Hand-over note: outdoor toy, after the visit to the retail chain

The chain has nothing between its cheap on/off toys and hobby cars. It wants a radio-controlled rock crawler with four driven and four steered wheels, for children from eight who play on rocks, roots and garden steps. It should look like an open desert buggy, with a roll cage, headlights that light up and a spare wheel.

- Volume: 50,000 a year.
- Cost: €22 ex works, without handset and cells.
- Shelf box: car at most 410 x 260 x 225 mm, wheels straight.
- Mass: at most 1.4 kg with cells.
- Ground clearance, standing: 20 mm under the axles, 60 mm under the middle of the body.
- Climbs a dry, rough 35° slope in short stretches. With one wheel on a 50 mm stone, the other three stay on the ground.
- At least 3 km/h on the level.
- Turns round inside a 1.0 m circle. The wheels must also steer while the car stands still on dry paving, stop at the angle asked for and return to straight.
- A steered wheel will hit rocks at full speed. That must not break the steering.
- Supply: 7.5 V from ordinary AA cells (IEC R6, up to 14.5 x 50.5 mm). Rechargeable cells, at 6 V, must work too. At least 15 minutes of play from a set.
- Rain, wet grass and splashes, but no immersion.
- Works with the chain's own proportional 2.4 GHz handset, and stops when the signal is lost.
- EN 71 and EN IEC 62115. The cells may be reached only with a tool, and the battery cover's screws must not get lost.

Processes and suppliers are open.

**Design reasoning**

**What a rock asks of a 1.4 kg toy**

1. *Loads.* I size at the mass limit. On 35° the car needs 1.4 × 9.81 × sin 35° = 7.9 N of push. With half the weight on an axle, each carries 6.9 N.

2. *Wheels and stance.* The lowest points are the kingpins, 24 mm under the wheel axis. A 98 mm tyre leaves 25 mm below them; one under 88 mm would miss the 20 mm. A 270 mm wheelbase makes the car 368 mm long, and a 186 mm track with wheels 44 mm wide over their bead rings makes it 230 mm wide.

**Keeping four tyres on the ground**

3. *Solid axles, not independent wheels.* Independent suspension needs sliding drive shafts and more joints at each wheel. A solid axle rises with its wheel and keeps its clearance. Each axle hangs on two lower links and one upper link. The upper link's head is a 10 mm wide hinge on a 3 mm pin, which holds the axle sideways. All other eyes swivel on balls.

4. *Struts.* Four dry struts give 16 mm of stroke. A 50 mm stone twists the axles by 15.6° against each other, 7.8° each. Over struts 96 mm apart that is 13 mm of height. The links swing the axle outward as it rises, so the strut closes by only about 0.65 of that, 8.5 mm. Oil damping would mean seals in four struts; the cost aim rules it out at this speed.

**Pulling through wheels that steer**

5. *One motor in each axle.* A central motor would need a telescopic shaft with two joints to each swinging axle. A 280-size motor in each housing needs only wires.

6. *Gearing.* Spur stages of 10:36, 10:32 and 10:35 give 40.3:1. Unloaded speed is 10,800 / 40.3 = 268 rpm, or 4.9 km/h. The current limit of 2.67 A gives an estimated 0.4 N m, so one axle alone pushes 0.4 / 0.049 = 8.2 N. The last mesh carries 0.4 / 0.014 = 29 N on teeth 6 mm wide. Each drive mesh pairs nylon with acetal.

7. *No differential.* It would add gears and let a lifted wheel spin away the torque. A 4 mm stainless hexagon bar drives both wheels. At each kingpin, a ball with two pins turns in a slotted cup. If one wheel takes all the torque, each pin carries about 45 N, 1.25 mm from its root: some 70 MPa in a 2 mm pin. That is too much for wet nylon, so the stub is zinc. Eight plain acetal bushes replace ball bearings, for cost.

**Turning tyres that can't roll**

8. *A position servo, not a centring spring.* Wheels locked to one shaft must skid when steered at rest: 6.9 N × 0.8 friction × 32 mm offset × 27.5/22 arm ratio = 0.22 N m at the steering arm. A centring spring would need as much again, 0.44 N m for the motor in all. A 130-size motor through 213.5:1, limited to 0.51 A, gives about 0.3 N m. A potentiometer on the output closes the loop.

9. *Lock.* Both axles turn 25°. The turning radius at the centreline is 135 / tan 25° = 290 mm, and the outer tyres sweep a circle of about 0.87 m.

10. *A spring between gears and arm.* A rigid arm would pass every knock to the sector's teeth. The arm turns through a 1.5 mm music-wire torsion spring of 4.5 turns, wound 60° tight, which gives way at about 0.28 N m, just below the motor's 0.3. Knocked from one lock to the other, it is wound 39° further and passes on 0.28 × 99/60 = 0.46 N m. With a turn less, and the same peak, it would give way at 0.23 N m, and paving only a little grippier than reckoned would open it. Thicker wire would need less depth, but pass on harder knocks. The peak puts 0.46 / 0.0133 = 35 N on the sector's teeth: some 40 MPa in their acetal, which yields at about 65, and 30 MPa in the nylon pinion, which yields at about 45 when moist. Soaked nylon is weaker and repeated knocks tire both, so this mesh still needs an endurance test in the wet.

**Cells low, water out**

11. *Chassis tub.* Five cells end to end would be 252.5 mm long and foul the axles. Abreast they take 74 x 50.5 mm and lie in a bay under the board. A screwed door with foam gasket closes the bay; its two M3 screws are captive. A second gasket seals the lid. The lid's screws enter from below, so lid and body lift off as one.

12. *Axles.* Lips in the housing's joints turn splashes back, and two 2 mm holes drain the pan. Seven wires run to each axle in a 7 mm hose, with an 80 mm loop for its swing.

**Making it 50,000 times**

- Both axles are the same but for their bumpers, so each of their other tools makes 100,000 pieces a year or more. One knuckle, turned over, serves all four corners.
- ABS, injection moulded: tub, housings, rims and most of the body. Walls are mostly 1.8 mm, with draft; cross holes need slides.
- PA6, moulded: knuckles, links, cups and gearbox plates, which take knocks. PP: both bumpers, which must flex.
- Acetal, moulded: balls, bushes, sector and steering arm.
- Tyres: TPE, moulded hollow and stripped off the core.
- Stubs: zinc die casting. Cross shafts: sawn bar. Strut rods: cold headed. Contacts: stamped stainless spring steel. Springs: wound wire. Gaskets: die-cut foam.
- Bought: motors, position sensors, switch, connectors, pins, grommets, LEDs and screws.

**Putting it together**

1. Fit inserts, contacts, switch, cap, bezel and board in the tub.
2. Build each drive train on its frame with cups and knuckles, lay it in the pan and close the forks with the upper case.
3. Add steering gear, upper link, hose and cover, then saver, arm, rods and bumper.
4. Hang the axles on links and struts, screw on the wheels, and plug in the hoses.
5. Build the body on the lid, screw the sills to the tub, then screw the body down from below.
6. Insert the cells and close the door.

For service, four screws and the headlights' plug free the body, and one screw each wheel. Each axle cover is held by five screws.

**Check against the brief**

- Box: met, 368 x 230 x 200 mm.
- Mass: 1.15 kg, estimated from cars of its kind. That is within the limit, but to be weighed.
- Clearance: met, 25 mm under the kingpins. With the struts fully out there are 75 mm under the door's screws and about 71 mm under the hoses' loops, and a few mm less as the car stands.
- 35° slope: met in push by calculation. Stalled together on alkaline cells, the axles get about 0.32 N m each, so 2 × 0.32 / 0.049 = 13 N against 7.9 N for the whole car. Grip is to be tested. It needs about 0.19 N m per axle against 0.1 for long running, so climbs must be short.
- 50 mm stone: met in travel, 8.5 of 16 mm. The load left on the lightest wheel is to be tested.
- Speed: met by calculation, 4.9 km/h unloaded and somewhat less when driving.
- Turning circle: 0.87 m by geometry. Axles without a differential push outward, so it is to be tested.
- Steering at rest, to the angle asked for and back to straight: to be tested. The saver gives at 0.28 N m against 0.22 needed at a friction of 0.8, so paving with a friction above about 1.0 will open it; for such paving the spring's preload and the steering motor's current limit must both rise.
- Knocks: to be tested. The force of the spring's legs on their lugs must be measured on first samples.
- Supply: met. Five cells give 7.5 V, or 5 × 1.2 = 6 V if rechargeable, for which the motors are rated. The bay's stops leave 49.9 mm for a cell's body; without its cap, a cell of 50.5 mm measures at most 49.5 mm. With both axles stalled, alkaline cells may sag to about 3.7 V; the controller cuts back at 3.5 V.
- 15 minutes: to be tested; at 2 A it takes 0.5 Ah.
- Water: to be tested. The axles have lips and grease but no gaskets, so they suit splashes only.
- Handset and loss of signal: to be tested.
- Toy standards: the door needs a tool and keeps its screws; the rest is to be tested.
- Look: met, with cage, spare and two lit headlights. Roof and tail lamps are dummies.
- €22: not costed. Common axles, plain bushes, dry struts and no differentials serve it.

Other trade-offs: the springs' preload carries about 0.5 kg, roughly the sprung weight, so the car stands with its struts almost fully out and has little droop. A tyre at lock passes the coil springs by only about 3 mm.

design.py (build123d, millimetres) builds the pieces and their assembly, and ends with product, the parts list, where each made piece names the folder of its shop programs. Its other words: bodies: what moves as one, the first standing still; joins: how the copies of a body hold; joints: a tree, each at 0 in the pose drawn; stops: copies that meet at the end of a range; loops: pins that close a linkage; couples: gears, screws, belts and cables; rolls: how it runs on the floor; springs: their two ends; cables: drawn only; order: each copy with the way it comes from, and how far; show: about six seconds of the product at work; along: threaded on before the wire is fixed; yearly: how many are made in a year; spec: the ratings, loads, sizes and flows of such a product; drives: what moves each axis. Part 1 of 4:

FILE: design.py
"""Radio-controlled rock crawler with four driven and steered wheels. The nose points to -y."""

import functools
import math

from build123d import *


# The car
WHEELBASE, TRACK, KINGPIN = 270, 186, 61
TYRE_D, TYRE_W = 98, 42
LOCK = 25  # degrees each way at the kingpins, to the knuckles' shoulders
WALL, DRAFT, CORE_DRAFT = 1.8, 1.0, 0.6
PILOT, CLEAR, BOSS = 2.1, 2.9, 5.6  # for 2.6 mm tapping screws
SMALL_PILOT, SMALL_CLEAR = 1.75, 2.5  # for 2.2 mm tapping screws
WELL, WELL_TUBE = 5.4, 7.4  # a well for a screw's head, and the tube round it

# Wheel, about its own axis
BEAD_R, BEAD_Z, FLANGE_R, RIM_SPOKES, RIM_RIBS, RING_NOTCHES, RING_T = 26, 18.6, 30.5, 6, 12, 12, 2.6
TREAD_PITCHES, TREAD_DEPTH, TYRE_WALL, TREAD_DISH = 18, 1.7, 2, 0.7
TREAD_V = [(-1.3, 4.5), (-3.7, -4.5), (-1, -4.5), (-0.6, -0.5), (0.6, -0.5), (1, -4.5), (3.7, -4.5), (1.3, 4.5)]  # across, round
TREAD_BLOCKS = [  # three dished blocks, then two shoulder lugs
    [(1.3, 10.9), (2.8, 6.1), (5.6, 6.6), (4.4, 10.9)],
    [(3.7, 4.4), (6.6, -3.6), (12.6, 0.4), (11.2, 3.4), (7.8, 2.4), (6.6, 4.9)],
    [(6.8, 11), (8.8, 5.6), (11.4, 5.2), (13.2, 7), (10.2, 13)],
    [(12.2, 12.8), (15, 7.2), (23, 8), (23, 14.6)],
    [(13.4, 4), (15, -1.6), (23, -0.6), (23, 6)],
]

# Axle: origin on the wheels' axis, -y away from the chassis
HALF, SIDE, BACK, CORNER = 17, 41, 35, 12  # half height, half width, inner face and corner radius of the housing
HOUSING = [(SIDE, BACK, CORNER), (-SIDE, BACK, CORNER), (-SIDE, -15, 8), (-12, -15, 2), (-5, -24, 2), (SIDE, -24, 3)]
PAN_TUB = [(SIDE, BACK, CORNER), (-SIDE, BACK, CORNER), (-SIDE, -15, 8), (-12, -15, 2), (-8, -18.5, 2), (SIDE, -18.5, 9)]
ARM_W, ARM_END, LUG_Z, KING_D, KING_TOP = 9, 52.6, 12.5, 10, 24
PAN_SCREWS = [(-31, -10.6), (33, -9.5), (-25, 30.4), (25, 30.4)]
DRIVE_WELLS, STEER_WELLS = [(-34.3, -2.5), (-34.3, 28.5)], [(35.2, -22.8), (34.3, 28.5)]
GUARD_SCREWS = [(-6.5, -9.5), (6.5, -9.5)]
COVER_JOINT, DRIVE_FRONT, STEER_FRONT, BARREL_FRONT = -5, -7.5, -28, -31
DRIVE_TOP, STEER_TOP = (50.6, 45.4), (53.4, 47.4)  # height at the inner and the outer edge
COVER_STEP, COVER_RISE, COVER_GROOVES = -22, 0.7, (4, 15.5, 27)
BARREL_X, BARREL_R, BARREL_TOP, BARREL_BANDS, BARREL_BAND, BARREL_LINE = 2.5, 7.5, 51.5, (-16, -2, 12, 26), 7, -25
SNOUT, SNOUT_D, SNOUT_END, SNOUT_SEAT = (-26.5, 29), 11, -19, -15.4  # the round boss on the cover
HOSE_D, HOSE_X, HOSE_Z, GROMMET_HOLE = 7, -13, 33, 12
LIP_H, DRAINS = 1.2, [(-20, 10), (28, 10)]  # the lips in the housing's two joints, and the holes in its floor
BALL_D, BALL_L, EYE_D, EYE_T, KEEPER_D = 6.4, 8, 11.4, 5, 9
LINK_FOOT, UPPER_FOOT, STRUT_FOOT = Vector(34, 41.5, 11), Vector(0, 41.5, 35), Vector(48, 25, 4)
BEAM_BACK, BEAM_TOP, UPPER_POST_W = 45.7, 14.6, 8.4  # the beam that carries the three links' posts
ROD_END, ROD_Z, TIE_BOW = (60.5, -22), 10.5, -24.5
SKID_Y, SKID_T, SKID_W, SKID_TOP = -45.5, 2.4, 19, 32
SKID_HOLES = [(-10.4, 22.4), (0, 22.4), (10.4, 22.4), (-5.2, 13.2), (5.2, 13.2)]
SKID_STAYS = [(-14, 14, -1.8, 0.4, -24.3), (-12, 3.5, 16.8, 18.8, BARREL_FRONT - 0.15)]  # x, x, z, z, and y where each meets the housing
LOOP = [(0, 26, 0), (16, 26, 10), (38.5, 31, 13), (37, 55.5, 12), (0, 56.5, 0)]
WING = [(17, -44.3, 17.5, 29), (52, -32, 24, 27.5)]  # x, y, lower and upper edge at root and tip

# Drive train, 40.3 to 1: module, pinion, wheel
DRIVE_STAGES, DRIVE_SHIFT = [(0.5, 10, 36), (0.6, 10, 32), (0.8, 10, 35)], 0.3
MOTOR_AT, SECOND_ANGLE = (13.5, 27), 20
MOTOR_D, MOTOR_L, MOTOR_HOLES = 24.2, 30.5, 14  # 280-size can
FRAME_T, CAP_X, GEAR_PIN_END, GEAR_POSTS = 2, 17.6, 0.6, [(18, -10.5), (23.4, 18.5)]
PIN_D, PIN_L = 2, 20  # all four gear pins
SHAFT_AF, SHAFT_L, JOURNAL, BUSH_D, BUSH_L, WHEEL_AF = 4, 99, 7, 10, 9, 6
JOURNAL_END, STUB_END, HUB_SOCKET, ZINC_PILOT = 17.3, 25.7, 8.2, 2.4  # the stub's lengths from the kingpin, the rim's hexagon, and the pilot of the wheel's screw

# Steering servo, 213.5 to 1, with an angle sensor on its output
# Both tyres skid round their kingpins at rest with 0.22 N m at the arm; the motor's 0.51 A give 0.3 N m
STEER_STAGE, SECTOR_STAGE, STEER_SHIFT = (0.5, 9, 32), (0.7, 8, 38), 0.4  # the first stage comes three times
OUTPUT, STEER_ANGLES, SECTOR_TEETH, SECTOR_T = (20, 38), (-90, 165, 0), 7, 5
SWING = (-18.6, 20.3)  # the arm's way from lock to lock
STEER_FACE, STEER_PLATE, STEER_POSTS = (-21.9, -20.2), (-4.7, -2.5), [(7.5, 38), (26, 7)]
SERVO_D, SERVO_FLATS, SERVO_L, SERVO_SLEEVE = 20, 15, 25, 8  # 130-size can
SENSOR, SENSOR_T, SENSOR_SHAFT, SENSOR_FLAT = (-6.5, 5.5, -5.5, 5.5), 2.1, 4, 1.5  # Murata SV01 potentiometer, with its 4 mm D bore

# Servo saver: the ridged wheel turns the arm through a preloaded spring, which gives way when a wheel strikes a rock
SAVER_D, SAVER_RIDGES, SAVER_Y, SAVER_AF, SAVER_HUB = 18.8, 20, -24.4, 5, 8
SAVER_DISC, SAVER_L, ARM_T, ARM_NECK, ARM_FACE = 1.5, 10.15, 2.4, 3.2, 7.3  # from the wheel's back toward the bumper
SAVER_R, SAVER_WIRE, SAVER_TURNS, SAVER_PITCH, SAVER_LEG = 6.6, 1.5, 4.5, 1.55, 13
SAVER_PRELOAD, SAVER_GIVE = 60, 40  # degrees: it gives at 0.28 N m, and far enough for wheels that are steered to one lock and knocked to the other
SAVER_RIM_END, SAVER_LEG_WAY = 16, 7.7  # degrees above the axis at which the ridged rim ends, and the room inside its ends for the spring's legs

# Suspension, at the front end of the chassis
LINK_HEAD, UPPER_HEAD, STRUT_HEAD = Vector(34, -39.5, 93), Vector(0, -51, 102), Vector(42, -77, 124.5)
TRAVEL, CAP_END, TUBE_END, TUBE_D, ROD_D, STRUT_SCREW, SEAT = 16, 21, 45.5, 8.4, 2, 16.5, 14
LINK_SWING = 27  # degrees at the upper link, with both struts home
COIL_D, COIL_WIRE, COIL_TURNS, COIL_PRELOAD = 11, 0.7, 8, 7  # a tyre at lock clears the coil by 2.8 mm or more, however the axle is twisted

# Chassis
TUB_TOP, TUB_FLOOR, TUB_END, BAY_MOUTH, BAY_ROOF = 131, 108, 86, 82, 98.4
BOX_X, BOX_Y, END_X = 41, 31.5, 27
CELL_PITCH, CELL_Z, CELL_L, CELL_STOP, CONTACT_Y, CONTACT_T = 14.8, 91, 50.3, 25.5, 28, 0.25  # AA cells
LID_SCREWS = [(x, y) for x in (-19, 19) for y in (-54, 54)]  # put in from below, so that lid and body lift off as one
DOOR_SCREWS, HOSE_HOLES = [(0, -35.8), (0, 35.8)], [(-15.4, -42), (15.4, 42)]
BOARD_SIZE, BOARD_Z, BOARD_SCREWS = (70, 52), 105, [(x, y) for x in (-31, 31) for y in (-22, 22)]
PLUGS = {  # x, y, turn, poles and pitch on the board
    "battery": (28, 5, 90, 2, 3.96), "front": (0, -22, 0, 7, 2.5), "rear": (0, 22, 180, 7, 2.5), "lamps": (20, -22, 0, 4, 2.5),
}
BRIDGES = {"front": (-5, -9.2, 90), "rear": (5, 9.2, -90), "steering": (5.5, -9.2, 90)}  # x, y and turn of the motor drivers on the board
SWITCH_Z, BEZEL, SWITCH_CAP, BEZEL_PEGS = 120.5, (48, 23), (16, 12.4), (-17, 17)
SILL_SCREWS = [(-14, 121), (20, 121)]

# Body, in the car's coordinates
BONNET = [  # y, then x and z of the valley, the ridge and the shoulder
    (-28, 30, 162.6, 42, 164, 46, 160),
    (-44, 29, 160.4, 43, 163, 48.5, 157.5),
    (-60, 26, 157.2, 40.5, 160.3, 46.8, 154.5),
    (-76, 23, 153.4, 37, 156.6, 44.2, 151.2),
    (-92, 19, 149.6, 32, 152, 39.5, 146.5),
    (-108, 15, 145, 26, 146, 32, 141),
]
PANEL_T, DASH_Y, NOSE_Z = 1.6, -31.8, 141
SEAM = [(14, -92), (17, -90), (30, -87.5), (39, -82.5), (52, -70)]
NOSE_FOOT = [(10, -100.5), (14, -99), (33, -96), (43.5, -85), (56, -60)]
NOSE_BROW = [(10, -95), (13, -89), (33, -84), (45, -77), (58, -60)]  # 16 mm higher
BONNET_EDGE = [(-20, 148.2), (-46, 147.4), (-56, 140), (-78, 146), (-110, 146)]
SCOOP = [(DASH_Y - 0.2, 22, 16, 165.4), (-46, 21, 17, 164.4), (-68, 17.5, 14, 159.4), (-91.5, 13.5, 10.5, 153.4)]  # y, half foot, half top, top
SCOOP_FLANGE, SCOOP_LOUVRES = [(26.5, DASH_Y - 0.3), (31, -44, 3), (25.5, -67), (18.5, -86), (13, -91.3)], (-37, -42)
HEADLIGHT, HEADLIGHT_LED = [(20.5, 144.8, 1), (29, 143, 3), (37.5, 144.6, 1.5), (36, 149.2, 2), (26, 149.2, 3)], (30, 146.2)
BONNET_SCREW, CAGE_FOOT, NOSE_SCREWS = (35, -73.5, 156.2), (39, -37.6), [(-14, -64), (14, -64)]
DECK_X, DECK_Z, SKIRT_Z, FLOOR_Z, TAIL_Y, TAIL_TILT = 37.6, 161, 135, 141, 103, 30
COCKPIT = [(31.8, -13, 6), (31.8, 38, 3), (-31.8, 38, 3), (-31.8, -13, 6), (-9, -13, 4), (0, -18, 2), (9, -13, 4)]
BED = [(31, 43, 4), (31, 95, 9), (-31, 95, 9), (-31, 43, 4)]
COCKPIT_SCREWS, BED_SCREWS = [(-22, 4), (22, 4)], [(-19, 69), (19, 69)]
DOOR_PANEL = [  # y, then x and z of the upper edge, the crease and the lower edge
    (-31.5, 40, 163.5, 45.4, 159, 45.6, 148),
    (-18, 40, 162.6, 45.4, 158.2, 45.6, 130),
    (12, 40, 161.2, 45, 156.8, 45.2, 130),
    (27, 40, 165, 43.8, 159, 44.4, 134),
    (38, 40, 163.5, 42.6, 159, 43, 151),
    (48, 40, 162.5, 41.2, 160.5, 41.3, 159),
]
SILL = [
    (-56, 45.5, 139, 47, 122, 45, 116),
    (-46, 47, 146.8, 49.5, 121, 46, 114),
    (-31.7, 46.5, 147.6, 50, 121, 46, 113),
    (-18, 46, 129.6, 50, 121, 46, 113),
    (12, 45.8, 129.6, 50, 121, 46, 113),
    (27, 45.4, 133, 49.5, 121, 46, 113),
    (40, 45, 127, 48.5, 121, 45.5, 115),
    (56, 45, 124, 47, 121, 45.5, 117),
]
QUARTER = [
    (48.3, 39.4, 174, 42, 158, 41.6, 146),
    (60, 39.4, 175, 42.2, 158, 41.4, 138),
    (75, 39.4, 175.5, 42.2, 158, 41.2, 135),
    (95, 39.6, 168.5, 41.8, 159, 40.4, 140),
    (104.5, 40, 163.6, 41.4, 160, 40.4, 152),
]
DOOR_PANEL_SCREWS, QUARTER_SCREWS = [(-22, 150), (18, 142)], [(58, 148), (84, 148)]
TUBE, BRACE, PEG, SOCKET = 4, 3.2, 2.6, 2.8  # cage tubes, their pegs, and the holes that these are glued into
CAGE_RAIL = [(39, -37.6, 165), (33.5, -18, 186.2), (33.5, 33.5, 190), (35.5, 76, 179.5), (34.6, 96.5, 169.5)]
BRACE_TOP, RACK = 12, (13.7, 99, 168.3)
PILLAR_X, PILLAR_FEET = 34.6, (31, 53)
ROOF = [(33.8, -20, 189.8), (35.5, 34, 193.8)]  # front and rear corner
ROOF_SCREWS = [(31, -14.6), (32.4, 26.8)]
LAMP_D, LAMP_PITCH, LAMP_Y, LAMP_Z, LENS_D = 15.6, 17.5, -27.4, 191.8, 12
TAIL_PANEL = [(38.2, 1.6, 1), (36.8, -20, 2), (26, -20.5), (25, -26, 2)]  # across, and up the slope from the deck
TAIL_LAMP, TAIL_LAMP_D = (15.5, -12.6), 20.4
SPARE_D, SPARE_H, SPARE_AT, SPARE_GROOVES, SPARE_SPOKES = 56, 27, (0, 69, 171), 30, 6


# Features

def spot(axis, u, v, w):
    """The point that lies w along the axis, and at u, v across it."""
    return Vector(*{"x": (w, u, v), "y": (u, w, v), "z": (u, v, w)}[axis])


def polar(centre, r, degrees):
    return (centre[0] + r * math.cos(math.radians(degrees)), centre[1] + r * math.sin(math.radians(degrees)))


def bearing(a, b):
    return math.degrees(math.atan2(b[1] - a[1], b[0] - a[0]))


def rect(u0, u1, v0, v1, r=0):
    return [(u0, v0, r), (u1, v0, r), (u1, v1, r), (u0, v1, r)]


def flipped(corners, side):
    return [(side * c[0], *c[1:]) for c in corners]


def both_sides(corners):
    """A half outline and its mirror image, as one."""
    return [c for c in corners if c[0]] + flipped([c for c in corners if c[0]], -1)[::-1]


def moved_in(corners, inset):
    """The corners (u, v, radius) of an outline that is moved inward by inset."""
    points = [Vector(c[0], c[1]) for c in corners]
    turn = math.copysign(1, sum(a.cross(b).Z for a, b in zip(points, points[1:] + points[:1])))
    moved = []
    for k, (p, c) in enumerate(zip(points, corners)):
        a, b = (p - points[k - 1]).normalized(), (points[(k + 1) % len(points)] - p).normalized()
        p += Vector(-a.Y - b.Y, a.X + b.X) * (inset * turn / (1 + a.dot(b)))
        moved.append((p.X, p.Y, max(c[2] - math.copysign(1, a.cross(b).Z * turn) * inset, 0.3) if len(c) > 2 and c[2] else 0))
    return moved


def contour(corners, w=0, axis="z", inset=0):
    """A closed outline through corners (u, v) or (u, v, radius), moved inward by inset."""
    points, bends = [Vector(c[0], c[1]) for c in corners], []
    for k, (u, v, r) in enumerate(moved_in(corners, inset)):
        a, b = (points[k] - points[k - 1]).normalized(), (points[(k + 1) % len(points)] - points[k]).normalized()
        p, run = Vector(u, v), r * abs(a.cross(b).Z) / (1 + a.dot(b))
        bends.append([p - a * run, p + (b - a).normalized() * (math.hypot(r, run) - r), p + b * run] if r else [p])
    bends = [[spot(axis, p.X, p.Y, w) for p in bend] for bend in bends]
    edges = []
    for bend, after in zip(bends, bends[1:] + bends[:1]):
        edges += [Edge.make_three_point_arc(*bend)] if len(bend) > 1 else []
        edges += [Edge.make_line(bend[-1], after[0])] if (after[0] - bend[-1]).length > 1e-5 else []
    return Wire(edges)


def taper(a, b, draft):
    """How far a wall from a to b leans in. Walls up to 3 mm stand straight."""
    return abs(b - a) * math.tan(math.radians((DRAFT if abs(b - a) > 3.01 else 0) if draft is None else draft))


def slab(corners, a, b, axis="z", draft=None, inset=0):
    """A prism from a to b that narrows toward b."""
    lean = taper(a, b, draft)
    if not lean:
        return Solid.extrude(Face(contour(corners, a, axis, inset)), spot(axis, 0, 0, b - a))
    return Solid.make_loft([contour(corners, a, axis, inset), contour(corners, b, axis, inset + lean)], ruled=True)


def peg(d, at, a, b, axis="z", draft=None):
    """A round prism from a to b that narrows toward b."""
    lean, plane = taper(a, b, draft), Plane(spot(axis, *at[:2], a), z_dir=spot(axis, 0, 0, b - a))
    return Solid.make_cone(d / 2, d / 2 - lean, abs(b - a), plane) if lean else Solid.make_cylinder(d / 2, abs(b - a), plane)


def turned(corners, axis="z"):
    """A solid of revolution from corners (radius, place along the axis)."""
    if axis == "z":
        return Solid.revolve(Face(contour(corners, 0, "y")), 360, Axis.Z)
    return Solid.revolve(Face(contour([(c[1], c[0], *c[2:]) for c in corners], 0, "y")), 360, Axis.X)


def hexagon(across_flats):
    return [polar((0, 0), across_flats / math.sqrt(3), 60 * k) for k in range(6)]


def tube(d, a, b):
    return Solid.make_cylinder(d / 2, (Vector(b) - Vector(a)).length, Plane(a, z_dir=Vector(b) - Vector(a)))


def pad(*sizes, **options):
    add(slab(*sizes, **options))


def pocket(*sizes, **options):
    add(slab(*sizes, **options), mode=Mode.SUBTRACT)


def bosses(d, places, *sizes, **options):
    add([peg(d, at, *sizes, **options) for at in places])


def spigots(d, places, a, b, axis="z"):
    """Straight pegs from a to b, with a lead-in."""
    neck = b - math.copysign(0.4, b - a)
    bosses(d, places, a, neck, axis, 0)
    bosses(d, places, neck, b, axis, 30)


def holes(d, places, a, b, axis="z", draft=0):
    add([peg(d, at, a, b, axis, draft) for at in places], mode=Mode.SUBTRACT)


def pilots(d, places, mouth, end, axis="z"):
    """Deep cored holes, which narrow from the mouth."""
    holes(d, places, mouth, end, axis, CORE_DRAFT)


def cut(shapes):
    add(shapes, mode=Mode.SUBTRACT)


def teeth(module, count, shift, backlash=0.07):
    """Involute teeth of 20 degrees, the first on +x. Pinions have their tips cut back."""
    angle, r = math.radians(20), module * count / 2
    base, root = r * math.cos(angle), r - module * (1.25 - shift)
    tip = r + module * (1 + shift - (0.15 if shift > 0 else 0))
    involute = lambda t: math.tan(t) - t
    half = lambda q: math.degrees((module * (math.pi / 2 + 2 * shift * math.tan(angle)) - backlash) / (2 * r) + involute(angle) - involute(math.acos(min(1, base / q))))
    flank, edges = [max(base, root), (max(base, root) + tip) / 2, tip], []
    for k in range(count):
        middle = 360 * k / count
        up, down = ([polar((0, 0), q, middle + way * half(q)) for q in flank[::-way]] for way in (-1, 1))
        gap = [polar((0, 0), root, middle + half(root)), polar((0, 0), root, middle + 360 / count - half(root))]
        gap = [down[-1], *gap, polar((0, 0), base, middle + 360 / count - half(root))] if root < base else gap
        edges += [Edge.make_three_point_arc(*up), Edge.make_line(up[-1], down[0]), Edge.make_three_point_arc(*down)]
        edges += [Edge.make_line(a, b) for a, b in zip(gap, gap[1:])]
    return Face(Wire(edges))


def toothed(module, count, shift, a, b):
    return Solid.extrude(teeth(module, count, shift), (0, 0, b - a)).moved(Pos(0, 0, a))


def centres(stage):
    return stage[0] * (stage[1] + stage[2]) / 2


def meshing(turn, at, count, other_at, other_count):
    """How far a gear is turned to mesh with one that is turned by turn."""
    line = bearing(at, other_at)
    return line + 180 + 180 / other_count + (line - turn) * count / other_count


# Places that follow from the sizes
AXLE_AT = Vector(0, -WHEELBASE / 2, TYRE_D / 2)
SECOND_AT = polar((0, 0), centres(DRIVE_STAGES[2]), SECOND_ANGLE)
REACH = math.dist(SECOND_AT, MOTOR_AT)
FIRST_AT = polar(SECOND_AT, centres(DRIVE_STAGES[1]), bearing(SECOND_AT, MOTOR_AT) + math.degrees(math.acos(
    (REACH**2 + centres(DRIVE_STAGES[1]) ** 2 - centres(DRIVE_STAGES[0]) ** 2) / (2 * REACH * centres(DRIVE_STAGES[1])))))
MOTOR_TURN = bearing(MOTOR_AT, FIRST_AT) + 90
MOTOR_SCREWS = [polar(MOTOR_AT, way * MOTOR_HOLES / 2, MOTOR_TURN) for way in (1, -1)]
STEER_A = polar(OUTPUT, centres(SECTOR_STAGE), STEER_ANGLES[0])  # the first and the last gear share this pin
STEER_B, SERVO_AT = (polar(STEER_A, centres(STEER_STAGE), angle) for angle in STEER_ANGLES[1:])
SECTOR_Y, A_Y = STEER_FACE[1] + SECTOR_T + 0.25, STEER_PLATE[0] - 0.15
STEER_PINS = [(STEER_A, STEER_FACE[0] - 0.9), (STEER_B, STEER_FACE[0])]  # place and front end; the first reaches into the pad under the output bearing
ARM_BALL = Vector(OUTPUT[0], SAVER_Y - ARM_FACE - BALL_L / 2, ROD_Z)
LINK_L, UPPER_L, STRUT_L = ((AXLE_AT + foot - head).length for foot, head in ((LINK_FOOT, LINK_HEAD), (UPPER_FOOT, UPPER_HEAD), (STRUT_FOOT, STRUT_HEAD)))
COIL_L = STRUT_L - SEAT - CAP_END
CELL_X = [(k - 2) * CELL_PITCH for k in range(5)]
SIDES, CENTRE = (1, -1), [(0, 0)]


# Wheels

def tyre_section(inset):
    """The carcass as a full ring, less inset all round."""
    crown, side = TYRE_D / 2 - TREAD_DEPTH, TYRE_W / 2 - 1
    half = [(BEAD_R - 6, BEAD_Z - inset), (FLANGE_R + 0.4, BEAD_Z - inset), (FLANGE_R + 3.5, side - inset, 5 - inset), (crown - 1.2 - inset, side - inset, 9.5 - inset)]
    return [*half, (crown + 0.25 - inset, 0, 120), *[(c[0], -c[1], *c[2:]) for c in half[::-1]]]


def tread_block(corners):
    """A block's outline, drawn at the crown, run in toward the axis."""
    return Solid.make_loft([contour([(s * r / (TYRE_D / 2), u) for u, s in corners], r, "x") for r in (FLANGE_R + 2.5, TYRE_D / 2 + 1)], ruled=True)


def tread_form(depth):
    """All that lies depth or more under the tread's top."""
    crown, side = TYRE_D / 2 - depth, TYRE_W / 2 - depth
    return turned([(FLANGE_R + 2, side), (crown - 1.3, side, 10.5 - depth), (crown + 0.25, 0, 120), (crown - 1.3, -side, 10.5 - depth), (FLANGE_R + 2, -side)])


def make_tyre():
    side, skin, floor = TYRE_W / 2, tread_form(0) - turned(tyre_section(1)), tread_form(TREAD_DISH)
    dished = [(skin & tread_block(b)) - (tread_block([c[:2] for c in moved_in(b, 0.7)]) - floor) for b in (flipped(b, s) for b in TREAD_BLOCKS[:3] for s in SIDES)]
    plain = [skin & tread_block(b) for b in [TREAD_V, *(flipped(b, s) for b in TREAD_BLOCKS[3:] for s in SIDES)]]
    pitch = [solid for block in dished + plain for solid in block.solids()]
    with BuildPart() as tyre:
        add(turned(tyre_section(0)))
        cut(turned(tyre_section(TYRE_WALL)))  # hollow
        holes(2 * BEAD_R - 0.1, CENTRE, -side, side)
        add([block.moved(Rot(0, 0, 360 * k / TREAD_PITCHES)) for k in range(TREAD_PITCHES) for block in pitch], clean=False)
    return tyre.part


HUB_FACE = KINGPIN + STUB_END - HUB_SOCKET - TRACK / 2  # the rim seats on its stub's end, and this face stays clear of journal and knuckle
SPOKE_Z, RIM_BORE = 11, BEAD_R - 1.6


def make_rim():
    """The tyre's beads lie between the ends of its ribs and the two bead rings."""
    shoulder = BEAD_Z - TYRE_WALL + 0.1
    with BuildPart() as rim:
        for way in SIDES:
            add(peg(2 * BEAD_R, (0, 0), way * BEAD_Z, 0, draft=-CORE_DRAFT))
            add([slab(rect(BEAD_R - 0.5, BEAD_R + 2, -0.8, 0.8), 0, way * shoulder, draft=CORE_DRAFT).moved(Rot(0, 0, 360 * k / RIM_RIBS)) for k in range(RIM_RIBS)])
        for way in SIDES:
            holes(2 * RIM_BORE, CENTRE, way * BEAD_Z, SPOKE_Z + (way < 0) * 1, draft=DRAFT if way > 0 else CORE_DRAFT)
        bosses(11.6, CENTRE, SPOKE_Z, HUB_FACE, draft=CORE_DRAFT)
        bosses(11.6, CENTRE, SPOKE_Z, SPOKE_Z + 4)
        for k in range(RIM_SPOKES):
            spoke = slab([(4, -2.8), (24.8, -4), (24.8, 4), (4, 2.8)], SPOKE_Z, SPOKE_Z + 7) & slab([(0, SPOKE_Z), (26, SPOKE_Z), (26, SPOKE_Z + 5.5), (5, SPOKE_Z + 3.5), (0, SPOKE_Z + 3.5)], -5, 5, "y", 0)
            add((spoke - slab([(7.5, -1.2), (22.6, -2.2), (22.6, 2.2), (7.5, 1.2)], SPOKE_Z + 8, SPOKE_Z + 2)).moved(Rot(0, 0, 360 * k / RIM_SPOKES)))
        pocket(hexagon(WHEEL_AF + 0.15), HUB_FACE, HUB_FACE + HUB_SOCKET, draft=0.5)
        holes(6.6, CENTRE, HUB_FACE + 10, BEAD_Z, draft=-CORE_DRAFT)
        holes(CLEAR, CENTRE, HUB_FACE, 0)
    return rim.part


def make_bead_ring():
    """Glued into each end of the rim. Each lobe carries a dummy bolt head."""
    with BuildPart() as ring:
        add(turned([(RIM_BORE - 1.3, -2.5), (RIM_BORE - 0.3, -2.5), (RIM_BORE - 0.08, -2), (RIM_BORE - 0.08, 0), (FLANGE_R, 0), (FLANGE_R, RING_T, 0.6), (BEAD_R, RING_T), (BEAD_R - 1, WALL), (RIM_BORE - 1.3, WALL, 0.8)]))
        holes(8, [polar((0, 0), FLANGE_R + 2.6, 360 * (k + 0.5) / RING_NOTCHES) for k in range(RING_NOTCHES)], 0, RING_T)
        bosses(2.4, [polar((0, 0), BEAD_R + 2, 360 * k / RING_NOTCHES) for k in range(RING_NOTCHES)], RING_T, RING_T + 0.7)
    return ring.part


def make_stub():
    """Ball and drive pins at the kingpin, journal and wheel hexagon"""
    with BuildPart() as stub:
        Sphere(3.3, rotation=(0, 90, 0))
        bosses(2, CENTRE, -5.4, 5.4, "y", 0)
        add(turned([(0, 1), (1.9, 1), (1.9, 5.6, 0.6), (4.7, 5.6), (4.7, 6.9), (JOURNAL / 2, 6.9), (JOURNAL / 2, JOURNAL_END - 0.3), (JOURNAL / 2 - 0.3, JOURNAL_END), (0, JOURNAL_END)], "x"))
        pad(hexagon(WHEEL_AF - 0.05), JOURNAL_END, STUB_END, "x", 0)
        pilots(ZINC_PILOT, CENTRE, STUB_END, STUB_END - 7.8, "x")
    return stub.part


def make_drive_cup():
    """Takes the stub's ball, and its pins in two slots"""
    with BuildPart() as cup:
        add(turned([(0, -18.5), (JOURNAL / 2 - 0.2, -18.5), (JOURNAL / 2, -14.8), (JOURNAL / 2, -7), (5.8, -7), (5.65, 2.8), (3.9, 2.8), (3.45, 1.8), (3.4, -4.2), (0, -4.2)]))
        pocket(rect(-7, 7, -1.45, 1.45), 3, -3.9, draft=CORE_DRAFT)
        pocket(hexagon(SHAFT_AF - 0.06), -18.5, SHAFT_L / 2 - KINGPIN + 0.1, draft=0)
        holes(3.4, CENTRE, -12, -6.6, draft=DRAFT)
    return cup.part


def make_bush():
    """Flanged plain bearing for cups and stubs. Pressed into a knuckle, it keeps 0.2 mm of play"""
    bore = JOURNAL / 2 + 0.13
    with BuildPart() as bush:
        add(turned([(bore + 0.3, -1.2), (6.2, -1.2), (6.2, 0), (BUSH_D / 2, 0), (BUSH_D / 2, BUSH_L - 1.4), (BUSH_D / 2 - 0.25, BUSH_L), (bore + 0.1, BUSH_L), (bore, BUSH_L - 1.4), (bore, 0)]))
    return bush.part


def make_cross_shaft():
    """Hexagon bar"""
    with BuildPart() as shaft:
        pad(hexagon(SHAFT_AF), -SHAFT_L / 2, SHAFT_L / 2, "x", 0)
    return shaft.part


KNUCKLE_FACE, KNUCKLE_PAD, BUSH_SEAT = 8.2, 9, BUSH_D - 0.1


def make_knuckle():
    """The same for both sides, turned over. Origin on the kingpin. Its two inner shoulders meet the fork at full lock."""
    top, tip, seat = LUG_Z - 0.2, (ROD_END[0] - KINGPIN, ROD_END[1]), ROD_Z - BALL_L / 2
    reach = KINGPIN - ARM_END + taper(0, KNUCKLE_PAD, DRAFT)
    shoulder = [(-(reach - v * math.sin(math.radians(LOCK))) / math.cos(math.radians(LOCK)), v) for v in (5, 8.8)]
    half = [*shoulder, (0, 8.8), (6, 7), (11, 7)]
    with BuildPart() as knuckle:
        for way in SIDES:
            pad([*half, *((u, -v) for u, v in half[::-1])], 0, way * top)
            pad([(KNUCKLE_FACE, -6), (13, -6), (12, -13, 4), (tip[0] + 2, tip[1] - 2), (tip[0] - 2, tip[1] + 2), (KNUCKLE_FACE, -10)], 0, way * 5.4)
            bosses(7, [tip], 0, way * seat)
        pocket(rect(-KNUCKLE_PAD, KNUCKLE_PAD, -KNUCKLE_PAD, KNUCKLE_PAD), KNUCKLE_FACE, -8, "x", -DRAFT)
        bosses(14.2, CENTRE, KNUCKLE_FACE, KNUCKLE_FACE + BUSH_L, "x", 0)
        for way in SIDES:
            add(turned([(0, way * 11), (KING_D / 2, way * 11), (KING_D / 2, way * 19.5, 3), (3.3, way * KING_TOP), (0, way * KING_TOP)]))
            cut([slab(rect(1.2, 7, 1.2, 7, 1.6), way * (KING_TOP + 1), way * (HALF - 0.6)).moved(Rot(0, 0, 90 * k)) - peg(4.6, (0, 0), 0, way * 30, draft=0) for k in range(4)])
            pilots(2.4, CENTRE, way * KING_TOP, way * 11)
            pilots(PILOT, [tip], way * seat, 0)
        holes(BUSH_SEAT, CENTRE, KNUCKLE_FACE, 20, "x")
    return knuckle.part


# Axle housing

def fork_rooms(way, grow=0):
    """What is cored out of the two arms from the joint face: way is 1 in the case and -1 in the pan."""
    rooms = []
    for s in SIDES:
        rooms += [slab(flipped(rect(a, b, WALL - ARM_W, ARM_W - WALL), s), 0, way * (10.5 + grow), inset=-grow) for a, b in ((38, 43.4), (45.4, ARM_END - 2))]
        rooms += [peg(BUSH_D + 0.06 + 2 * grow, (0, 0), s * 43, s * (ARM_END + 1), "x", 0)]
    return rooms


def fork_gaps(way):
    """Where the knuckles swing."""
    return [slab(flipped(rect(ARM_END - taper(0, LUG_Z, CORE_DRAFT), 80, -20, 20), s), 0, way * LUG_Z, draft=CORE_DRAFT) for s in SIDES]


def forks(way):
    """Both arms, with their pockets and kingpin eyes."""
    for s in SIDES:
        pad(flipped([(SIDE - 1.5, -ARM_W), (KINGPIN + ARM_W - 0.2, -ARM_W, ARM_W - 0.2), (KINGPIN + ARM_W - 0.2, ARM_W, ARM_W - 0.2), (SIDE - 1.5, ARM_W)], s), 0, way * HALF)
        for v in SIDES:
            pocket(flipped([(42.6, v * 1), (51.6, v * 1), (54, v * 7), (42.6, v * 7)], s), way * HALF, way * 14)
    holes(KING_D + 0.2, [(KINGPIN, 0), (-KINGPIN, 0)], way * LUG_Z, way * HALF, draft=-CORE_DRAFT)
    cut(fork_gaps(way))
    cut(fork_rooms(way))


def seam(z, outer, inner, height, gap):
    """A band round the housing, between two insets of its outline. It stops short of the screws' bosses and, in the lower joint, of the arms."""
    band = slab(HOUSING, z, z + height, inset=outer) - slab(HOUSING, z, z + height, inset=inner)
    breaks = [peg(2 * gap, at, z - 1, z + 2) for at in DRIVE_WELLS + STEER_WELLS] + ([] if z else [slab(rect(-50, 50, -2 * gap, 2 * gap), -1, 2)])
    return band.cut(*breaks).solids()


def lip(z):
    """Stands on the inner half of the lower piece's wall. It places the upper piece and turns splashes back"""
    return seam(z, WALL / 2, WALL, LIP_H, 5)


def rebate(z):
    return seam(z, WALL / 2 - 0.08, WALL + 0.3, LIP_H + 0.1, 4.8)


def link_beam():
    """A beam across the case's back, braced inside against twisting, with the seats of both lower links and the upper link's post."""
    end, foot, top = LINK_FOOT.X - BALL_L / 2 + taper(0, LINK_FOOT.Z, DRAFT), BALL_L / 2 - taper(BEAM_TOP, UPPER_FOOT.Z, DRAFT), UPPER_FOOT.Z + 3.6
    post, front, back = rect(foot, foot + UPPER_POST_W, BACK + 0.3, BEAM_BACK - 0.3, 1.2), BACK - 0.4, BEAM_BACK - 1.2
    pad([(-end, BACK - 3), (-26, BACK - 1), (26, BACK - 1), (end, BACK - 3), (end, BEAM_BACK, 1.2), (-end, BEAM_BACK, 1.2)], 0, BEAM_TOP)
    pad(post, BEAM_TOP, top)
    for x, reach, z in ((foot + 1, -13, 26), (foot + UPPER_POST_W - 1, 13, 33)):
        add(slab(rect(-40, 40, back - 2.2, back - 0.4), BEAM_TOP, top, draft=CORE_DRAFT) & slab([(x, BEAM_TOP), (x + reach, BEAM_TOP), (x, z)], 30, 50, "y", 0))
    pocket(post, 0, UPPER_FOOT.Z - 3, inset=WALL - 0.3)
    for a, b in ((-22.6, -9.3), (foot + 0.6, -9.3), (foot + UPPER_POST_W - 0.6, 22.6)):
        for cell in ([(a, front), (b, front), (b, back)], [(a, front), (b, back), (a, back)]):
            pocket([(*corner, 1.2) for corner in cell], 0, BEAM_TOP - WALL, inset=0.6)
    for s in SIDES:
        pocket(flipped(rect(23.6, end - WALL, front + 0.4, LINK_FOOT.Y - 2.6, 0.6), s), 0, BEAM_TOP - WALL)
        pocket(flipped(rect(23.9, end - WALL - 0.3, front + 2, back - 0.6, 0.6), s), 0, LINK_FOOT.Z - 3)


SNOUT_POST = rect(SNOUT[0] - 2.9, SNOUT[0] + 2.9, -5.6, 1.1)


def make_axle_case():
    """Upper half of the axle."""
    lean = taper(0, HALF, CORE_DRAFT)
    with BuildPart() as case:
        pad(HOUSING, 0, HALF, draft=CORE_DRAFT, inset=-lean)
        pocket(HOUSING, HALF, 0, draft=CORE_DRAFT, inset=WALL)
        bosses(BOSS + 1.6, DRIVE_WELLS + STEER_WELLS, 0, HALF)
        bosses(BOSS + 0.6, PAN_SCREWS, 0, 9)
        for x, y in PAN_SCREWS:
            wall = BACK - 1 if y > 0 else -14 if x < 0 else -23
            half = 2.4 if abs(wall - y) < 5 else 0.8
            pad(rect(x - half, x + half, y, wall), 0, 8)
        pad(rect(-SIDE + 1, SNOUT[0], -5.2, -3.6), 0, HALF)
        pad(SNOUT_POST, 0, SNOUT[1] + 3.2, draft=CORE_DRAFT)  # takes the screw in the cover's boss
        pocket(SNOUT_POST, 0, SNOUT[1] - 3, draft=CORE_DRAFT, inset=1.4)
        pad(rect(HOSE_X - GROMMET_HOLE / 2, HOSE_X + GROMMET_HOLE / 2, BACK - WALL, BACK - 0.1), HALF - 1, HOSE_Z - 2.5, draft=CORE_DRAFT)
        holes(GROMMET_HOLE, [(HOSE_X, HOSE_Z)], BACK - 3, BACK + 1, "y")
        pad(rect(-1, 3, 27, BACK - 1), 0, 3)  # these two hold the gear frame down
        pad(rect(-1, 3, -23, -12), 0, 3)
        forks(1)
        link_beam()
        for s in SIDES:
            pad(flipped(rect(SIDE - 4.4, STRUT_FOOT.X - BALL_L / 2 + 0.07, STRUT_FOOT.Y - 3.3, STRUT_FOOT.Y + 3.3, 1), s), 0, STRUT_FOOT.Z + 3.4)
        add(lip(HALF))
        cut(rebate(0))
        holes(8, CENTRE, -SIDE, -20, "x")
        pilots(PILOT, DRIVE_WELLS + STEER_WELLS, HALF, 5.5)
        pilots(3.4, DRIVE_WELLS[1:] + STEER_WELLS, 0, 4)
        pilots(PILOT, PAN_SCREWS, 0, 7.6)
        cut(case_side_holes())
    return case.part


def case_side_holes(far=0):
    """Pilot holes across the pull; far draws them on outward."""
    return [
        *(peg(PILOT, (LINK_FOOT.Y, LINK_FOOT.Z), s * (LINK_FOOT.X - 10.8), s * (LINK_FOOT.X + far), "x", 0) for s in SIDES),
        *(peg(PILOT, (STRUT_FOOT.Y, STRUT_FOOT.Z), s * (STRUT_FOOT.X - 10.6), s * (STRUT_FOOT.X + far), "x", 0) for s in SIDES),
        peg(PILOT, (UPPER_FOOT.Y, UPPER_FOOT.Z), 10.6, -far, "x", 0),
        peg(PILOT, SNOUT, 1.1, -7 - far, "y", 0),
    ]


def make_axle_pan():
    """Lower half of the axle"""
    lean, floor = taper(0, HALF, CORE_DRAFT), WALL - HALF
    with BuildPart() as pan:
        pad(PAN_TUB, 0, -HALF, inset=-lean)
        pad([(SIDE, -5), (-12, -5), *HOUSING[3:]], 0, -WALL)
        pocket(PAN_TUB, 0, floor, inset=WALL)
        bosses(WELL_TUBE + 0.6, PAN_SCREWS, floor, 0, draft=CORE_DRAFT)
        bosses(BOSS, GUARD_SCREWS, floor, -9)
        for x in (-0.9, FRAME_T + 0.9):  # the gear frame stands between these ribs
            for y in (2, 24):
                pad(rect(x - 0.75, x + 0.75, y - 3, y + 3), floor, -9, draft=CORE_DRAFT)
                pad(rect(x - 0.75, x + 0.75, y - 3, y + 3), -9, -8, draft=20, inset=taper(floor, -9, CORE_DRAFT))
        for x in (7, 27):  # and the steering frame before these
            pad(rect(x - 2, x + 2, STEER_FACE[1] + 0.15, -17.2), -1, 3, draft=CORE_DRAFT)
        forks(-1)
        add(lip(0))
        holes(2, DRAINS, floor, -HALF)
        holes(WELL, PAN_SCREWS, -WALL, -HALF, draft=-CORE_DRAFT)
        holes(CLEAR, PAN_SCREWS, 0, -WALL)
        pilots(PILOT, GUARD_SCREWS, -HALF, -10.2)
    return pan.part


def hump(inner, side, front, tops, inset, brow=0):
    """A hump of the cover: its top falls outward, its outer and rear edges are well rounded, and its front and inner edges by brow."""
    x, y = SIDE - inset, BACK - inset
    block = slab(flipped(rect(inner, x, front, y), side), HALF - (1 if inset > 0.7 else 0), 60, draft=CORE_DRAFT)
    fall = (tops[0] - tops[1]) / (SIDE - 7)
    block &= slab(flipped([(-20, 0), (50, 0), (50, tops[1] - 9 * fall - inset), (-20, tops[0] + 27 * fall - inset)], side), -60, 60, "y", 0)
    edges = [e for e in block.edges() if sum((side * e.center().X > x - 1, e.center().Y > y - 1, e.center().Z > 40)) == 2]
    block = block.solid().fillet(CORNER - inset, edges)
    edges = [e for e in block.edges() if e.center().Z > HALF + 1 and (e.center().Y < front + 1) != (side * e.center().X < inner + 1)]
    return block.fillet(brow, edges) if brow else block


def drive_hump(inset, rise=0, brow=0):
    return hump(-COVER_JOINT - 1.4 + inset, -1, DRIVE_FRONT + inset, [z + rise - COVER_RISE for z in DRIVE_TOP], inset, brow)


def wells(places, outer):
    """Deep wells for a cover's screws."""
    for at in places:
        add(peg(WELL_TUBE, at, HALF, 60, draft=-CORE_DRAFT) & outer)
        add(slab(rect(at[0], math.copysign(SIDE + 1, at[0]), at[1] - 2.4, at[1] + 2.4), HALF, 60, draft=-CORE_DRAFT) & outer)
    holes(WELL, places, HALF + WALL, 60, draft=-CORE_DRAFT)
    holes(CLEAR, places, HALF, HALF + WALL)


def arch(u, z, r, a, b, axis="y"):
    """A notch with a round top, open downward."""
    lean = taper(HALF - 2, z, CORE_DRAFT)
    return slab([(u - r - lean, HALF - 2), (u + r + lean, HALF - 2), (u + r, z + r, r - 0.05), (u - r, z + r, r - 0.05)], a, b, axis, 0)


def barrel(inset, front):
    """The ribbed barrel's form, rounded off toward the chassis."""
    r, foot, top = BARREL_R - inset, HALF - (1 if inset > 0.7 else 0), BARREL_TOP - 1.5 * inset
    lean = taper(foot, BARREL_TOP, CORE_DRAFT)
    section = [(BARREL_X - r, foot), (BARREL_X + r, foot), (BARREL_X + r - lean, top, r - 0.5), (BARREL_X - r + lean, top, r - 0.5)]
    side = [(front, foot - 1), (BACK - inset, foot - 1), (BACK - inset - lean, 53 - inset, 11 - inset), (front + lean, 53 - inset)]
    return slab(section, -50, 50, "y", 0) & slab(side, -20, 20, "x", 0)


def steering_hump(inset, front, inner=7.8, brow=0):
    return hump(inner, 1, front, STEER_TOP, inset, brow)


STEER_WALL = -24  # the wall behind the saver, which also closes the barrel


def cover_rooms(grow=0):
    """What is cored out of the cover from below."""
    wall, front = WALL - grow, STEER_WALL + WALL - 0.2 - grow
    doorway = lambda y, top, a, b: slab([(y + 0.1, HALF - 1), (BACK - wall - 0.1, HALF - 1), (BACK - wall - 0.4, top, 10), (y + 0.4, top)], a, b, "x", 0)
    alcove = [(10.1, -40), (32.4, -40), (32.4, STEER_WALL - 2), (30.8, STEER_WALL + 0.1), (10.1, STEER_WALL + 0.1)]
    return [
        drive_hump(wall), barrel(wall, front), steering_hump(wall, front, 10.4 - grow),
        doorway(DRIVE_FRONT + wall, 44, -8, 0), doorway(front, 45.2, 4, 14),
        barrel(wall, BARREL_FRONT + wall) & slab(rect(-20, 20, -40, STEER_WALL), HALF - 1, 60, draft=CORE_DRAFT),
        slab(alcove, HALF - 1, 60, draft=CORE_DRAFT) & steering_hump(WALL, -45, 0),
        arch(*OUTPUT, OUTPUT_BOSS / 2 + 0.1, STEER_WALL - 1, STEER_WALL + 3),
        arch(HOSE_X, HOSE_Z, GROMMET_HOLE / 2 + 0.05, BACK - 5, BACK + 1),
    ]


def make_axle_cover():
    """One closed shell: a short hump over the drive motor, the ribbed barrel over the drive gears, and a long hump over the steering."""
    with BuildPart() as cover:
        add(drive_hump(0, 0, 1.5) & slab(rect(-60, COVER_STEP, -20, 50), 0, 60, draft=0))
        cut([slab(rect(-60, COVER_STEP, y - 0.5, y + 0.5), HALF + WALL + 0.4, 60, draft=0) - drive_hump(0.5) for y in COVER_GROOVES])
        add(drive_hump(0, COVER_RISE, 2.5) & slab(rect(COVER_STEP, 0, -20, 50), 0, 60, draft=0))
        rings = [slab(rect(-10, 12, y - wide / 2, y + wide / 2), 38, 60, draft=-CORE_DRAFT) - slab([(-4.9, 10), (9.9, 10), (9.6 - deep / 2, BARREL_TOP - deep, 7 - deep / 2), (deep / 2 - 4.6, BARREL_TOP - deep, 7 - deep / 2)], -50, 50, "y", 0)
                 for y, wide, deep in [(BARREL_LINE, 0.5, 0.3), *((y, BARREL_BAND, 1.2) for y in BARREL_BANDS)]]
        add(barrel(0, BARREL_FRONT).cut(*rings))
        add(steering_hump(0, STEER_FRONT, brow=1.2))
        pad([(-SIDE, DRIVE_FRONT + 1.6), (-SIDE, -15, 8), (-19.5, -15, 1), (-19.5, -30, 1), (COVER_JOINT + 0.5, -30), (COVER_JOINT + 0.5, DRIVE_FRONT + 1.6)], HALF, HALF + 2.3, inset=0.04)
        bosses(SNOUT_D, [SNOUT], DRIVE_FRONT + 1, SNOUT_END, "y")
        bosses(12.6, [(BARREL_X, BARREL_TOP - BARREL_R)], BARREL_FRONT + 1, BARREL_FRONT - 0.7, "y")
        pocket([(*polar((BARREL_X, BARREL_TOP - BARREL_R), 5, 25 + a), 0.8) for a in (-22, 22, 158, 202)], BARREL_FRONT - 0.7, BARREL_FRONT - 0.1, "y")
        for room in cover_rooms():
            cut(room)
        x, y, z = OUTPUT[0], STEER_PLATE[1] + SENSOR_T, OUTPUT[1] + 3  # a rib that keeps the angle sensor in its pocket and the steering gear upright
        rib = slab([(x - 3, y), (x + 3, y), (x + 3, y + 1.6), (x + 0.7, y + 1.6), (x + 0.7, y + 5), (x - 0.7, y + 5), (x - 0.7, y + 1.6), (x - 3, y + 1.6)], 54, z, draft=CORE_DRAFT)
        add((rib - slab([(y, z), (y + 0.7, z), (y, z + 1)], x - 4, x + 4, "x", 0)) & steering_hump(0.6, STEER_FRONT + 0.6))
        wells(DRIVE_WELLS, drive_hump(0.6))
        wells(STEER_WELLS, steering_hump(0.6, STEER_FRONT + 0.6))
        holes(WELL + 0.6, [SNOUT], SNOUT_SEAT, SNOUT_END, "y", -DRAFT)
        holes(CLEAR, [SNOUT], DRIVE_FRONT + 3, SNOUT_SEAT, "y", -CORE_DRAFT)
        cut(rebate(HALF))
    return cover.part


SKID_BEND = [(SKID_Y, -1), (-35, -HALF - SKID_T)]  # where the plate turns under the axle


def skid(top, half_width):
    """The plate of both bumpers, with the foot that goes under the axle and two stays that pass knocks round the steering."""
    (y0, z0), (y1, z1) = SKID_BEND
    side = [(y0, top), (y0, z0, 8), (y1, z1 - 0.3, 6), (-5, z1 + 0.1), (-5, -HALF - 0.1), (y1 + 1.2, -HALF + 0.22, 4), (y0 + SKID_T, z0 + 0.6, 6), (y0 + SKID_T, top)]
    front = [(half_width, top + 1), (half_width + 1, 8), (half_width - 3, z1 - 1), (3 - half_width, z1 - 1), (-half_width - 1, 8), (-half_width, top + 1)]
    add(slab(side, -30, 30, "x", 0) & slab(front, -50, 0, "y", 0) & slab(both_sides([(half_width + 4, -50), (half_width - 3, -33), (half_width - 6, -4, 4)]), -30, 60, draft=0))
    for *section, end in SKID_STAYS:
        pad(rect(*section), y0 + SKID_T - 0.5, end, "y", CORE_DRAFT)
    holes(CLEAR, GUARD_SCREWS, z1 - 1, -HALF + 1)


def make_rear_bumper():
    middle = SKID_Y + SKID_T / 2
    loop = slab(both_sides(LOOP), middle - 2, middle + 2, "y", 0) - slab(both_sides(LOOP), middle - 3, middle + 3, "y", 0, inset=5.2)
    loop = loop.solid().fillet(1.8, [e for e in loop.edges() if abs(e.center().Y - middle) > 1.9])
    with BuildPart() as bumper:
        skid(SKID_TOP, SKID_W)
        add(loop)
        add(slab(both_sides(LOOP), middle - 0.18, middle + 0.18, "y", 0, -0.3) - slab(both_sides(LOOP), middle - 1, middle + 1, "y", 0, 1))  # the seam round the loop
        add([tube(3.8, (s * 15.5, middle, 29), (s * 20.5, middle, 53)) for s in SIDES])
        holes(5.8, SKID_HOLES, SKID_Y - 2, SKID_Y + 5, "y")
        pocket(rect(-4, 4, 0, 2.4), SKID_Y - 1, SKID_Y + 0.6, "y")
    return bumper.part


def make_front_guard():
    (x0, y0, low0, top0), (x1, y1, low1, top1) = WING
    with BuildPart() as guard:
        skid(top0 + 1, x0)
        pad(rect(-x0 + 0.5, x0 - 0.5, top0 - 1.4, top0 + 0.9), SKID_Y + 1, -39, "y")  # ends 2 mm before the steering arm
        pad(rect(-10, 10, top0 - 9, top0 - 5, 1), SKID_Y + 1, SKID_Y - 1.2, "y")
        for s in SIDES:
            blade = lambda t, rows: Solid.make_loft([contour(rect(y - t, y + SKID_T / 2, a, b), s * x, "x") for x, y, a, b in rows], ruled=True)
            add(blade(SKID_T / 2, [(x0 - 2, y0, low0, top0), *WING]))
            add(blade(2.6, [(x, y, top - 2, top) for x, y, low, top in [(x0 - 2, y0, low0, top0), *WING]]))
    return guard.part


# Drive gears, about their own axes: z is measured from the motor's face

def make_drive_pinion():
    with BuildPart() as pinion:
        add(toothed(DRIVE_STAGES[0][0], DRIVE_STAGES[0][1], DRIVE_SHIFT, 2.3, 7.3))
        holes(1.94, CENTRE, 0, 8)
    return pinion.part

def compound_gear(wheel, pinion, shift, faces):
    """A wheel from faces[0] to faces[1], and on it the next stage's pinion, to faces[2]."""
    with BuildPart() as gear:
        add(toothed(wheel[0], wheel[2], -shift, faces[0], faces[1]))
        add(toothed(pinion[0], pinion[1], shift, faces[1], faces[2]))
        holes(PIN_D + 0.1, CENTRE, faces[0], faces[2])
    return gear.part


FIRST_FACES, SECOND_FACES, FINAL_FACES = (2.6, 5.6, 10.4), (6.1, 9.9, 17.3), (10.9, 16.9)


def make_first_gear():
    return compound_gear(*DRIVE_STAGES[:2], DRIVE_SHIFT, FIRST_FACES)


def make_second_gear():
    return compound_gear(*DRIVE_STAGES[1:], DRIVE_SHIFT, SECOND_FACES)


GEAR_HUB = 7.6


def make_final_gear():
    a, b = FINAL_FACES
    with BuildPart() as gear:
        add(toothed(DRIVE_STAGES[2][0], DRIVE_STAGES[2][2], -DRIVE_SHIFT, a, b))
        holes(21, CENTRE, a, a + 2)
        holes(21, CENTRE, b, b - 2)
        bosses(9.4, CENTRE, a + 2, FRAME_T + 0.25)
        bosses(9.4, CENTRE, b - 2, CAP_X - 0.25)
        bosses(GEAR_HUB, CENTRE, 0, CAP_X + WALL, draft=0)
        holes(5.2, CENTRE, 0, a + 1, draft=DRAFT)
        pocket(hexagon(SHAFT_AF + 0.05), a, CAP_X + WALL, draft=0)
    return gear.part


def make_gear_frame():
    """Carries the motor and one end of each shaft"""
    floor = WALL - HALF + 0.05
    with BuildPart() as frame:
        pad([(-16.2, floor, 2), (32.6, floor, 2), (32.6, -0.05), (26.5, -0.05), (26.5, 38, 11), (1, 38, 11), (-11.5, -0.05), (-16.2, -0.05)], 0, FRAME_T, "x")
        bosses(BOSS + 0.3, GEAR_POSTS, FRAME_T, CAP_X, "x", CORE_DRAFT)
        bosses(4.6, [FIRST_AT], FRAME_T, FIRST_FACES[0] - 0.2, "x")
        bosses(4.6, [SECOND_AT], FRAME_T, SECOND_FACES[0] - 0.2, "x")
        holes(GEAR_HUB + 0.2, CENTRE, 0, FRAME_T, "x")
        holes(6.45, [MOTOR_AT], 0, FRAME_T, "x")
        holes(2.8, MOTOR_SCREWS, 0, FRAME_T, "x")
        holes(PIN_D - 0.05, [FIRST_AT, SECOND_AT], GEAR_PIN_END - 0.05, 8, "x")
        pilots(PILOT, GEAR_POSTS, CAP_X, FRAME_T, "x")
    return frame.part


def make_gear_cap():
    """Carries the other end of each shaft. Its blind bosses take pins that are 0.5 mm long or short"""
    with BuildPart() as cap:
        pad([(-7.4, -6.5, 4), (15, WALL - HALF + 0.05, 3), (22.5, WALL - HALF + 0.05, 3), (27, 22, 3), (5.5, 22, 3), (-7.4, 5, 4)], CAP_X, CAP_X + WALL, "x")
        bosses(4.8, [FIRST_AT], CAP_X, FIRST_FACES[2] + 0.2, "x")
        bosses(4.8, [FIRST_AT, SECOND_AT], CAP_X + WALL, GEAR_PIN_END + PIN_L + 1.5, "x")
        holes(GEAR_HUB + 0.2, CENTRE, CAP_X, CAP_X + WALL, "x")
        holes(PIN_D + 0.06, [FIRST_AT, SECOND_AT], 10, GEAR_PIN_END + PIN_L + 0.6, "x")
        holes(CLEAR, GEAR_POSTS, CAP_X, CAP_X + WALL, "x")
    return cap.part


# Steering gear: the round pieces have z toward the bumper

STEER_GEAR_FACES, LAST_GEAR_FACES = (0, 2.2, 6.1), (0, 3.3, 9)
B_Y, C_Y = A_Y - 3.6, A_Y - STEER_GEAR_FACES[2] - 0.1  # the backs of the second and the last gear


def make_steering_pinion():
    with BuildPart() as pinion:
        add(toothed(*STEER_STAGE[:2], STEER_SHIFT, 2, 6))
        holes(1.94, CENTRE, 0, 8)
    return pinion.part


GATE_SINK = 0.6
GEAR_RELIEF = peg(12.6, (0, 0), 0, GATE_SINK, draft=10) - peg(4.6, (0, 0), 0, GATE_SINK, draft=-10)


def make_steering_gear():
    """Its back is relieved, so that the gate's mark doesn't rub"""
    with BuildPart() as gear:
        add(compound_gear(STEER_STAGE, STEER_STAGE, STEER_SHIFT, STEER_GEAR_FACES))
        cut(GEAR_RELIEF)
    return gear.part


GREASE_POCKET = peg(3.6, (0, 0), 0, 1.4, draft=10)


def make_last_steering_gear():
    with BuildPart() as gear:
        add(compound_gear(STEER_STAGE, SECTOR_STAGE, STEER_SHIFT, LAST_GEAR_FACES))
        cut(GREASE_POCKET)
    return gear.part


SECTOR_SHAFT, SECTOR_TIP, SECTOR_HALF = 6, 4.6, 180 * SECTOR_TEETH / SECTOR_STAGE[2]
ARM_BACK = SAVER_L + 0.1
ARM_SCREW_SEAT = ARM_BACK + ARM_T + 0.15  # the screw seats on the shaft, and leaves the arm free


def make_sector():
    """Toothed sector with its shaft: a hexagon for the saver in front, a flat for the angle sensor behind. Its middle tooth lies on +x"""
    seat, (plate, sensor) = SECTOR_Y - SAVER_Y, (SECTOR_Y - y for y in STEER_PLATE)
    with BuildPart() as sector:
        add(toothed(SECTOR_STAGE[0], SECTOR_STAGE[2], -STEER_SHIFT, 0, SECTOR_T) & slab([(0, 0), polar((0, 0), 20, -SECTOR_HALF), polar((0, 0), 20, SECTOR_HALF)], -1, SECTOR_T + 1, draft=0))
        pad([(-3.8, -3.8, 3.3), polar((0, 0), 11.8, 0.3 - SECTOR_HALF), polar((0, 0), 11.8, SECTOR_HALF - 0.3), (-3.8, 3.8, 3.3)], 0, SECTOR_T, draft=CORE_DRAFT)
        pocket([(3.8, -3.2, 0.8), (9.2, -4.4, 0.8), (10.8, 0, 6), (9.2, 4.4, 0.8), (3.8, 3.2, 0.8)], SECTOR_T, 2)
        bosses(SENSOR_SHAFT + 0.1, CENTRE, 0, plate + 0.2, draft=CORE_DRAFT)
        add([slab(rect(-2.8, 2.8, -0.7, 0.7), 0, plate + 0.2).moved(Rot(0, 0, turn)) for turn in (0, 90)])
        bosses(SENSOR_SHAFT, CENTRE, plate + 0.2, sensor, draft=0)
        spigots(SENSOR_SHAFT - 0.04, CENTRE, sensor, sensor - SENSOR_T - 0.4)
        pocket(rect(-3, -SENSOR_FLAT + 0.02, -3, 3), sensor + 0.1, sensor - 2.8)
        bosses(SECTOR_SHAFT, CENTRE, SECTOR_T, seat, draft=CORE_DRAFT)
        add(slab(hexagon(SAVER_AF), seat, seat + SAVER_L, draft=CORE_DRAFT).moved(Rot(0, 0, -STEER_ANGLES[0])))
        bosses(SECTOR_TIP, CENTRE, seat + SAVER_L, seat + ARM_SCREW_SEAT)
        pilots(SMALL_PILOT + 0.05, CENTRE, seat + ARM_SCREW_SEAT, 1.2)
    return sector.part


OUTPUT_BOSS = 9


def make_steering_frame():
    """Front plate, with the output bearing and two pegs that keep the sector in mesh"""
    a, b = STEER_FACE
    stop = SECTOR_HALF + SWING[1] + 18
    with BuildPart() as frame:
        pad([(3.4, 0.05), (30.6, 0.05), (30.6, 43.6, 5), (3.4, 43.6, 2)], a, b, "y")
        bosses(OUTPUT_BOSS, [OUTPUT], a, SAVER_Y + 0.2, "y", 0)
        pad(rect(OUTPUT[0] - OUTPUT_BOSS / 2 + 0.05, OUTPUT[0] + OUTPUT_BOSS / 2 - 0.05, HALF + LIP_H + 0.1, OUTPUT[1]), a, STEER_WALL + 0.2, "y")
        bosses(BOSS, STEER_POSTS, b, STEER_PLATE[0], "y", CORE_DRAFT)
        bosses(2.4, [polar(OUTPUT, 9.5, STEER_ANGLES[0] + s * stop) for s in SIDES], b, b + 2.6, "y")
        bosses(4.6, [STEER_B], b, B_Y - STEER_GEAR_FACES[2] - 0.15, "y")
        pilots(SECTOR_SHAFT + 0.2, [OUTPUT], b, SAVER_Y, "y")
        for at, front in STEER_PINS:
            holes(PIN_D - 0.05, [at], front, b + 6, "y")
        pilots(PILOT, STEER_POSTS, STEER_PLATE[0], STEER_PLATE[0] - 9, "y")
        pilots(2.8, STEER_POSTS, a, STEER_PLATE[0] - 10.5, "y")
    return frame.part


def servo_can(grow, a, b, draft=0):
    """The section of a 130-size motor, standing on edge."""
    return peg(SERVO_D + 2 * grow, SERVO_AT, a, b, "y", draft) & slab(rect(SERVO_AT[0] - SERVO_FLATS / 2 - grow, SERVO_AT[0] + SERVO_FLATS / 2 + grow, 0, 50), a, b, "y", draft)
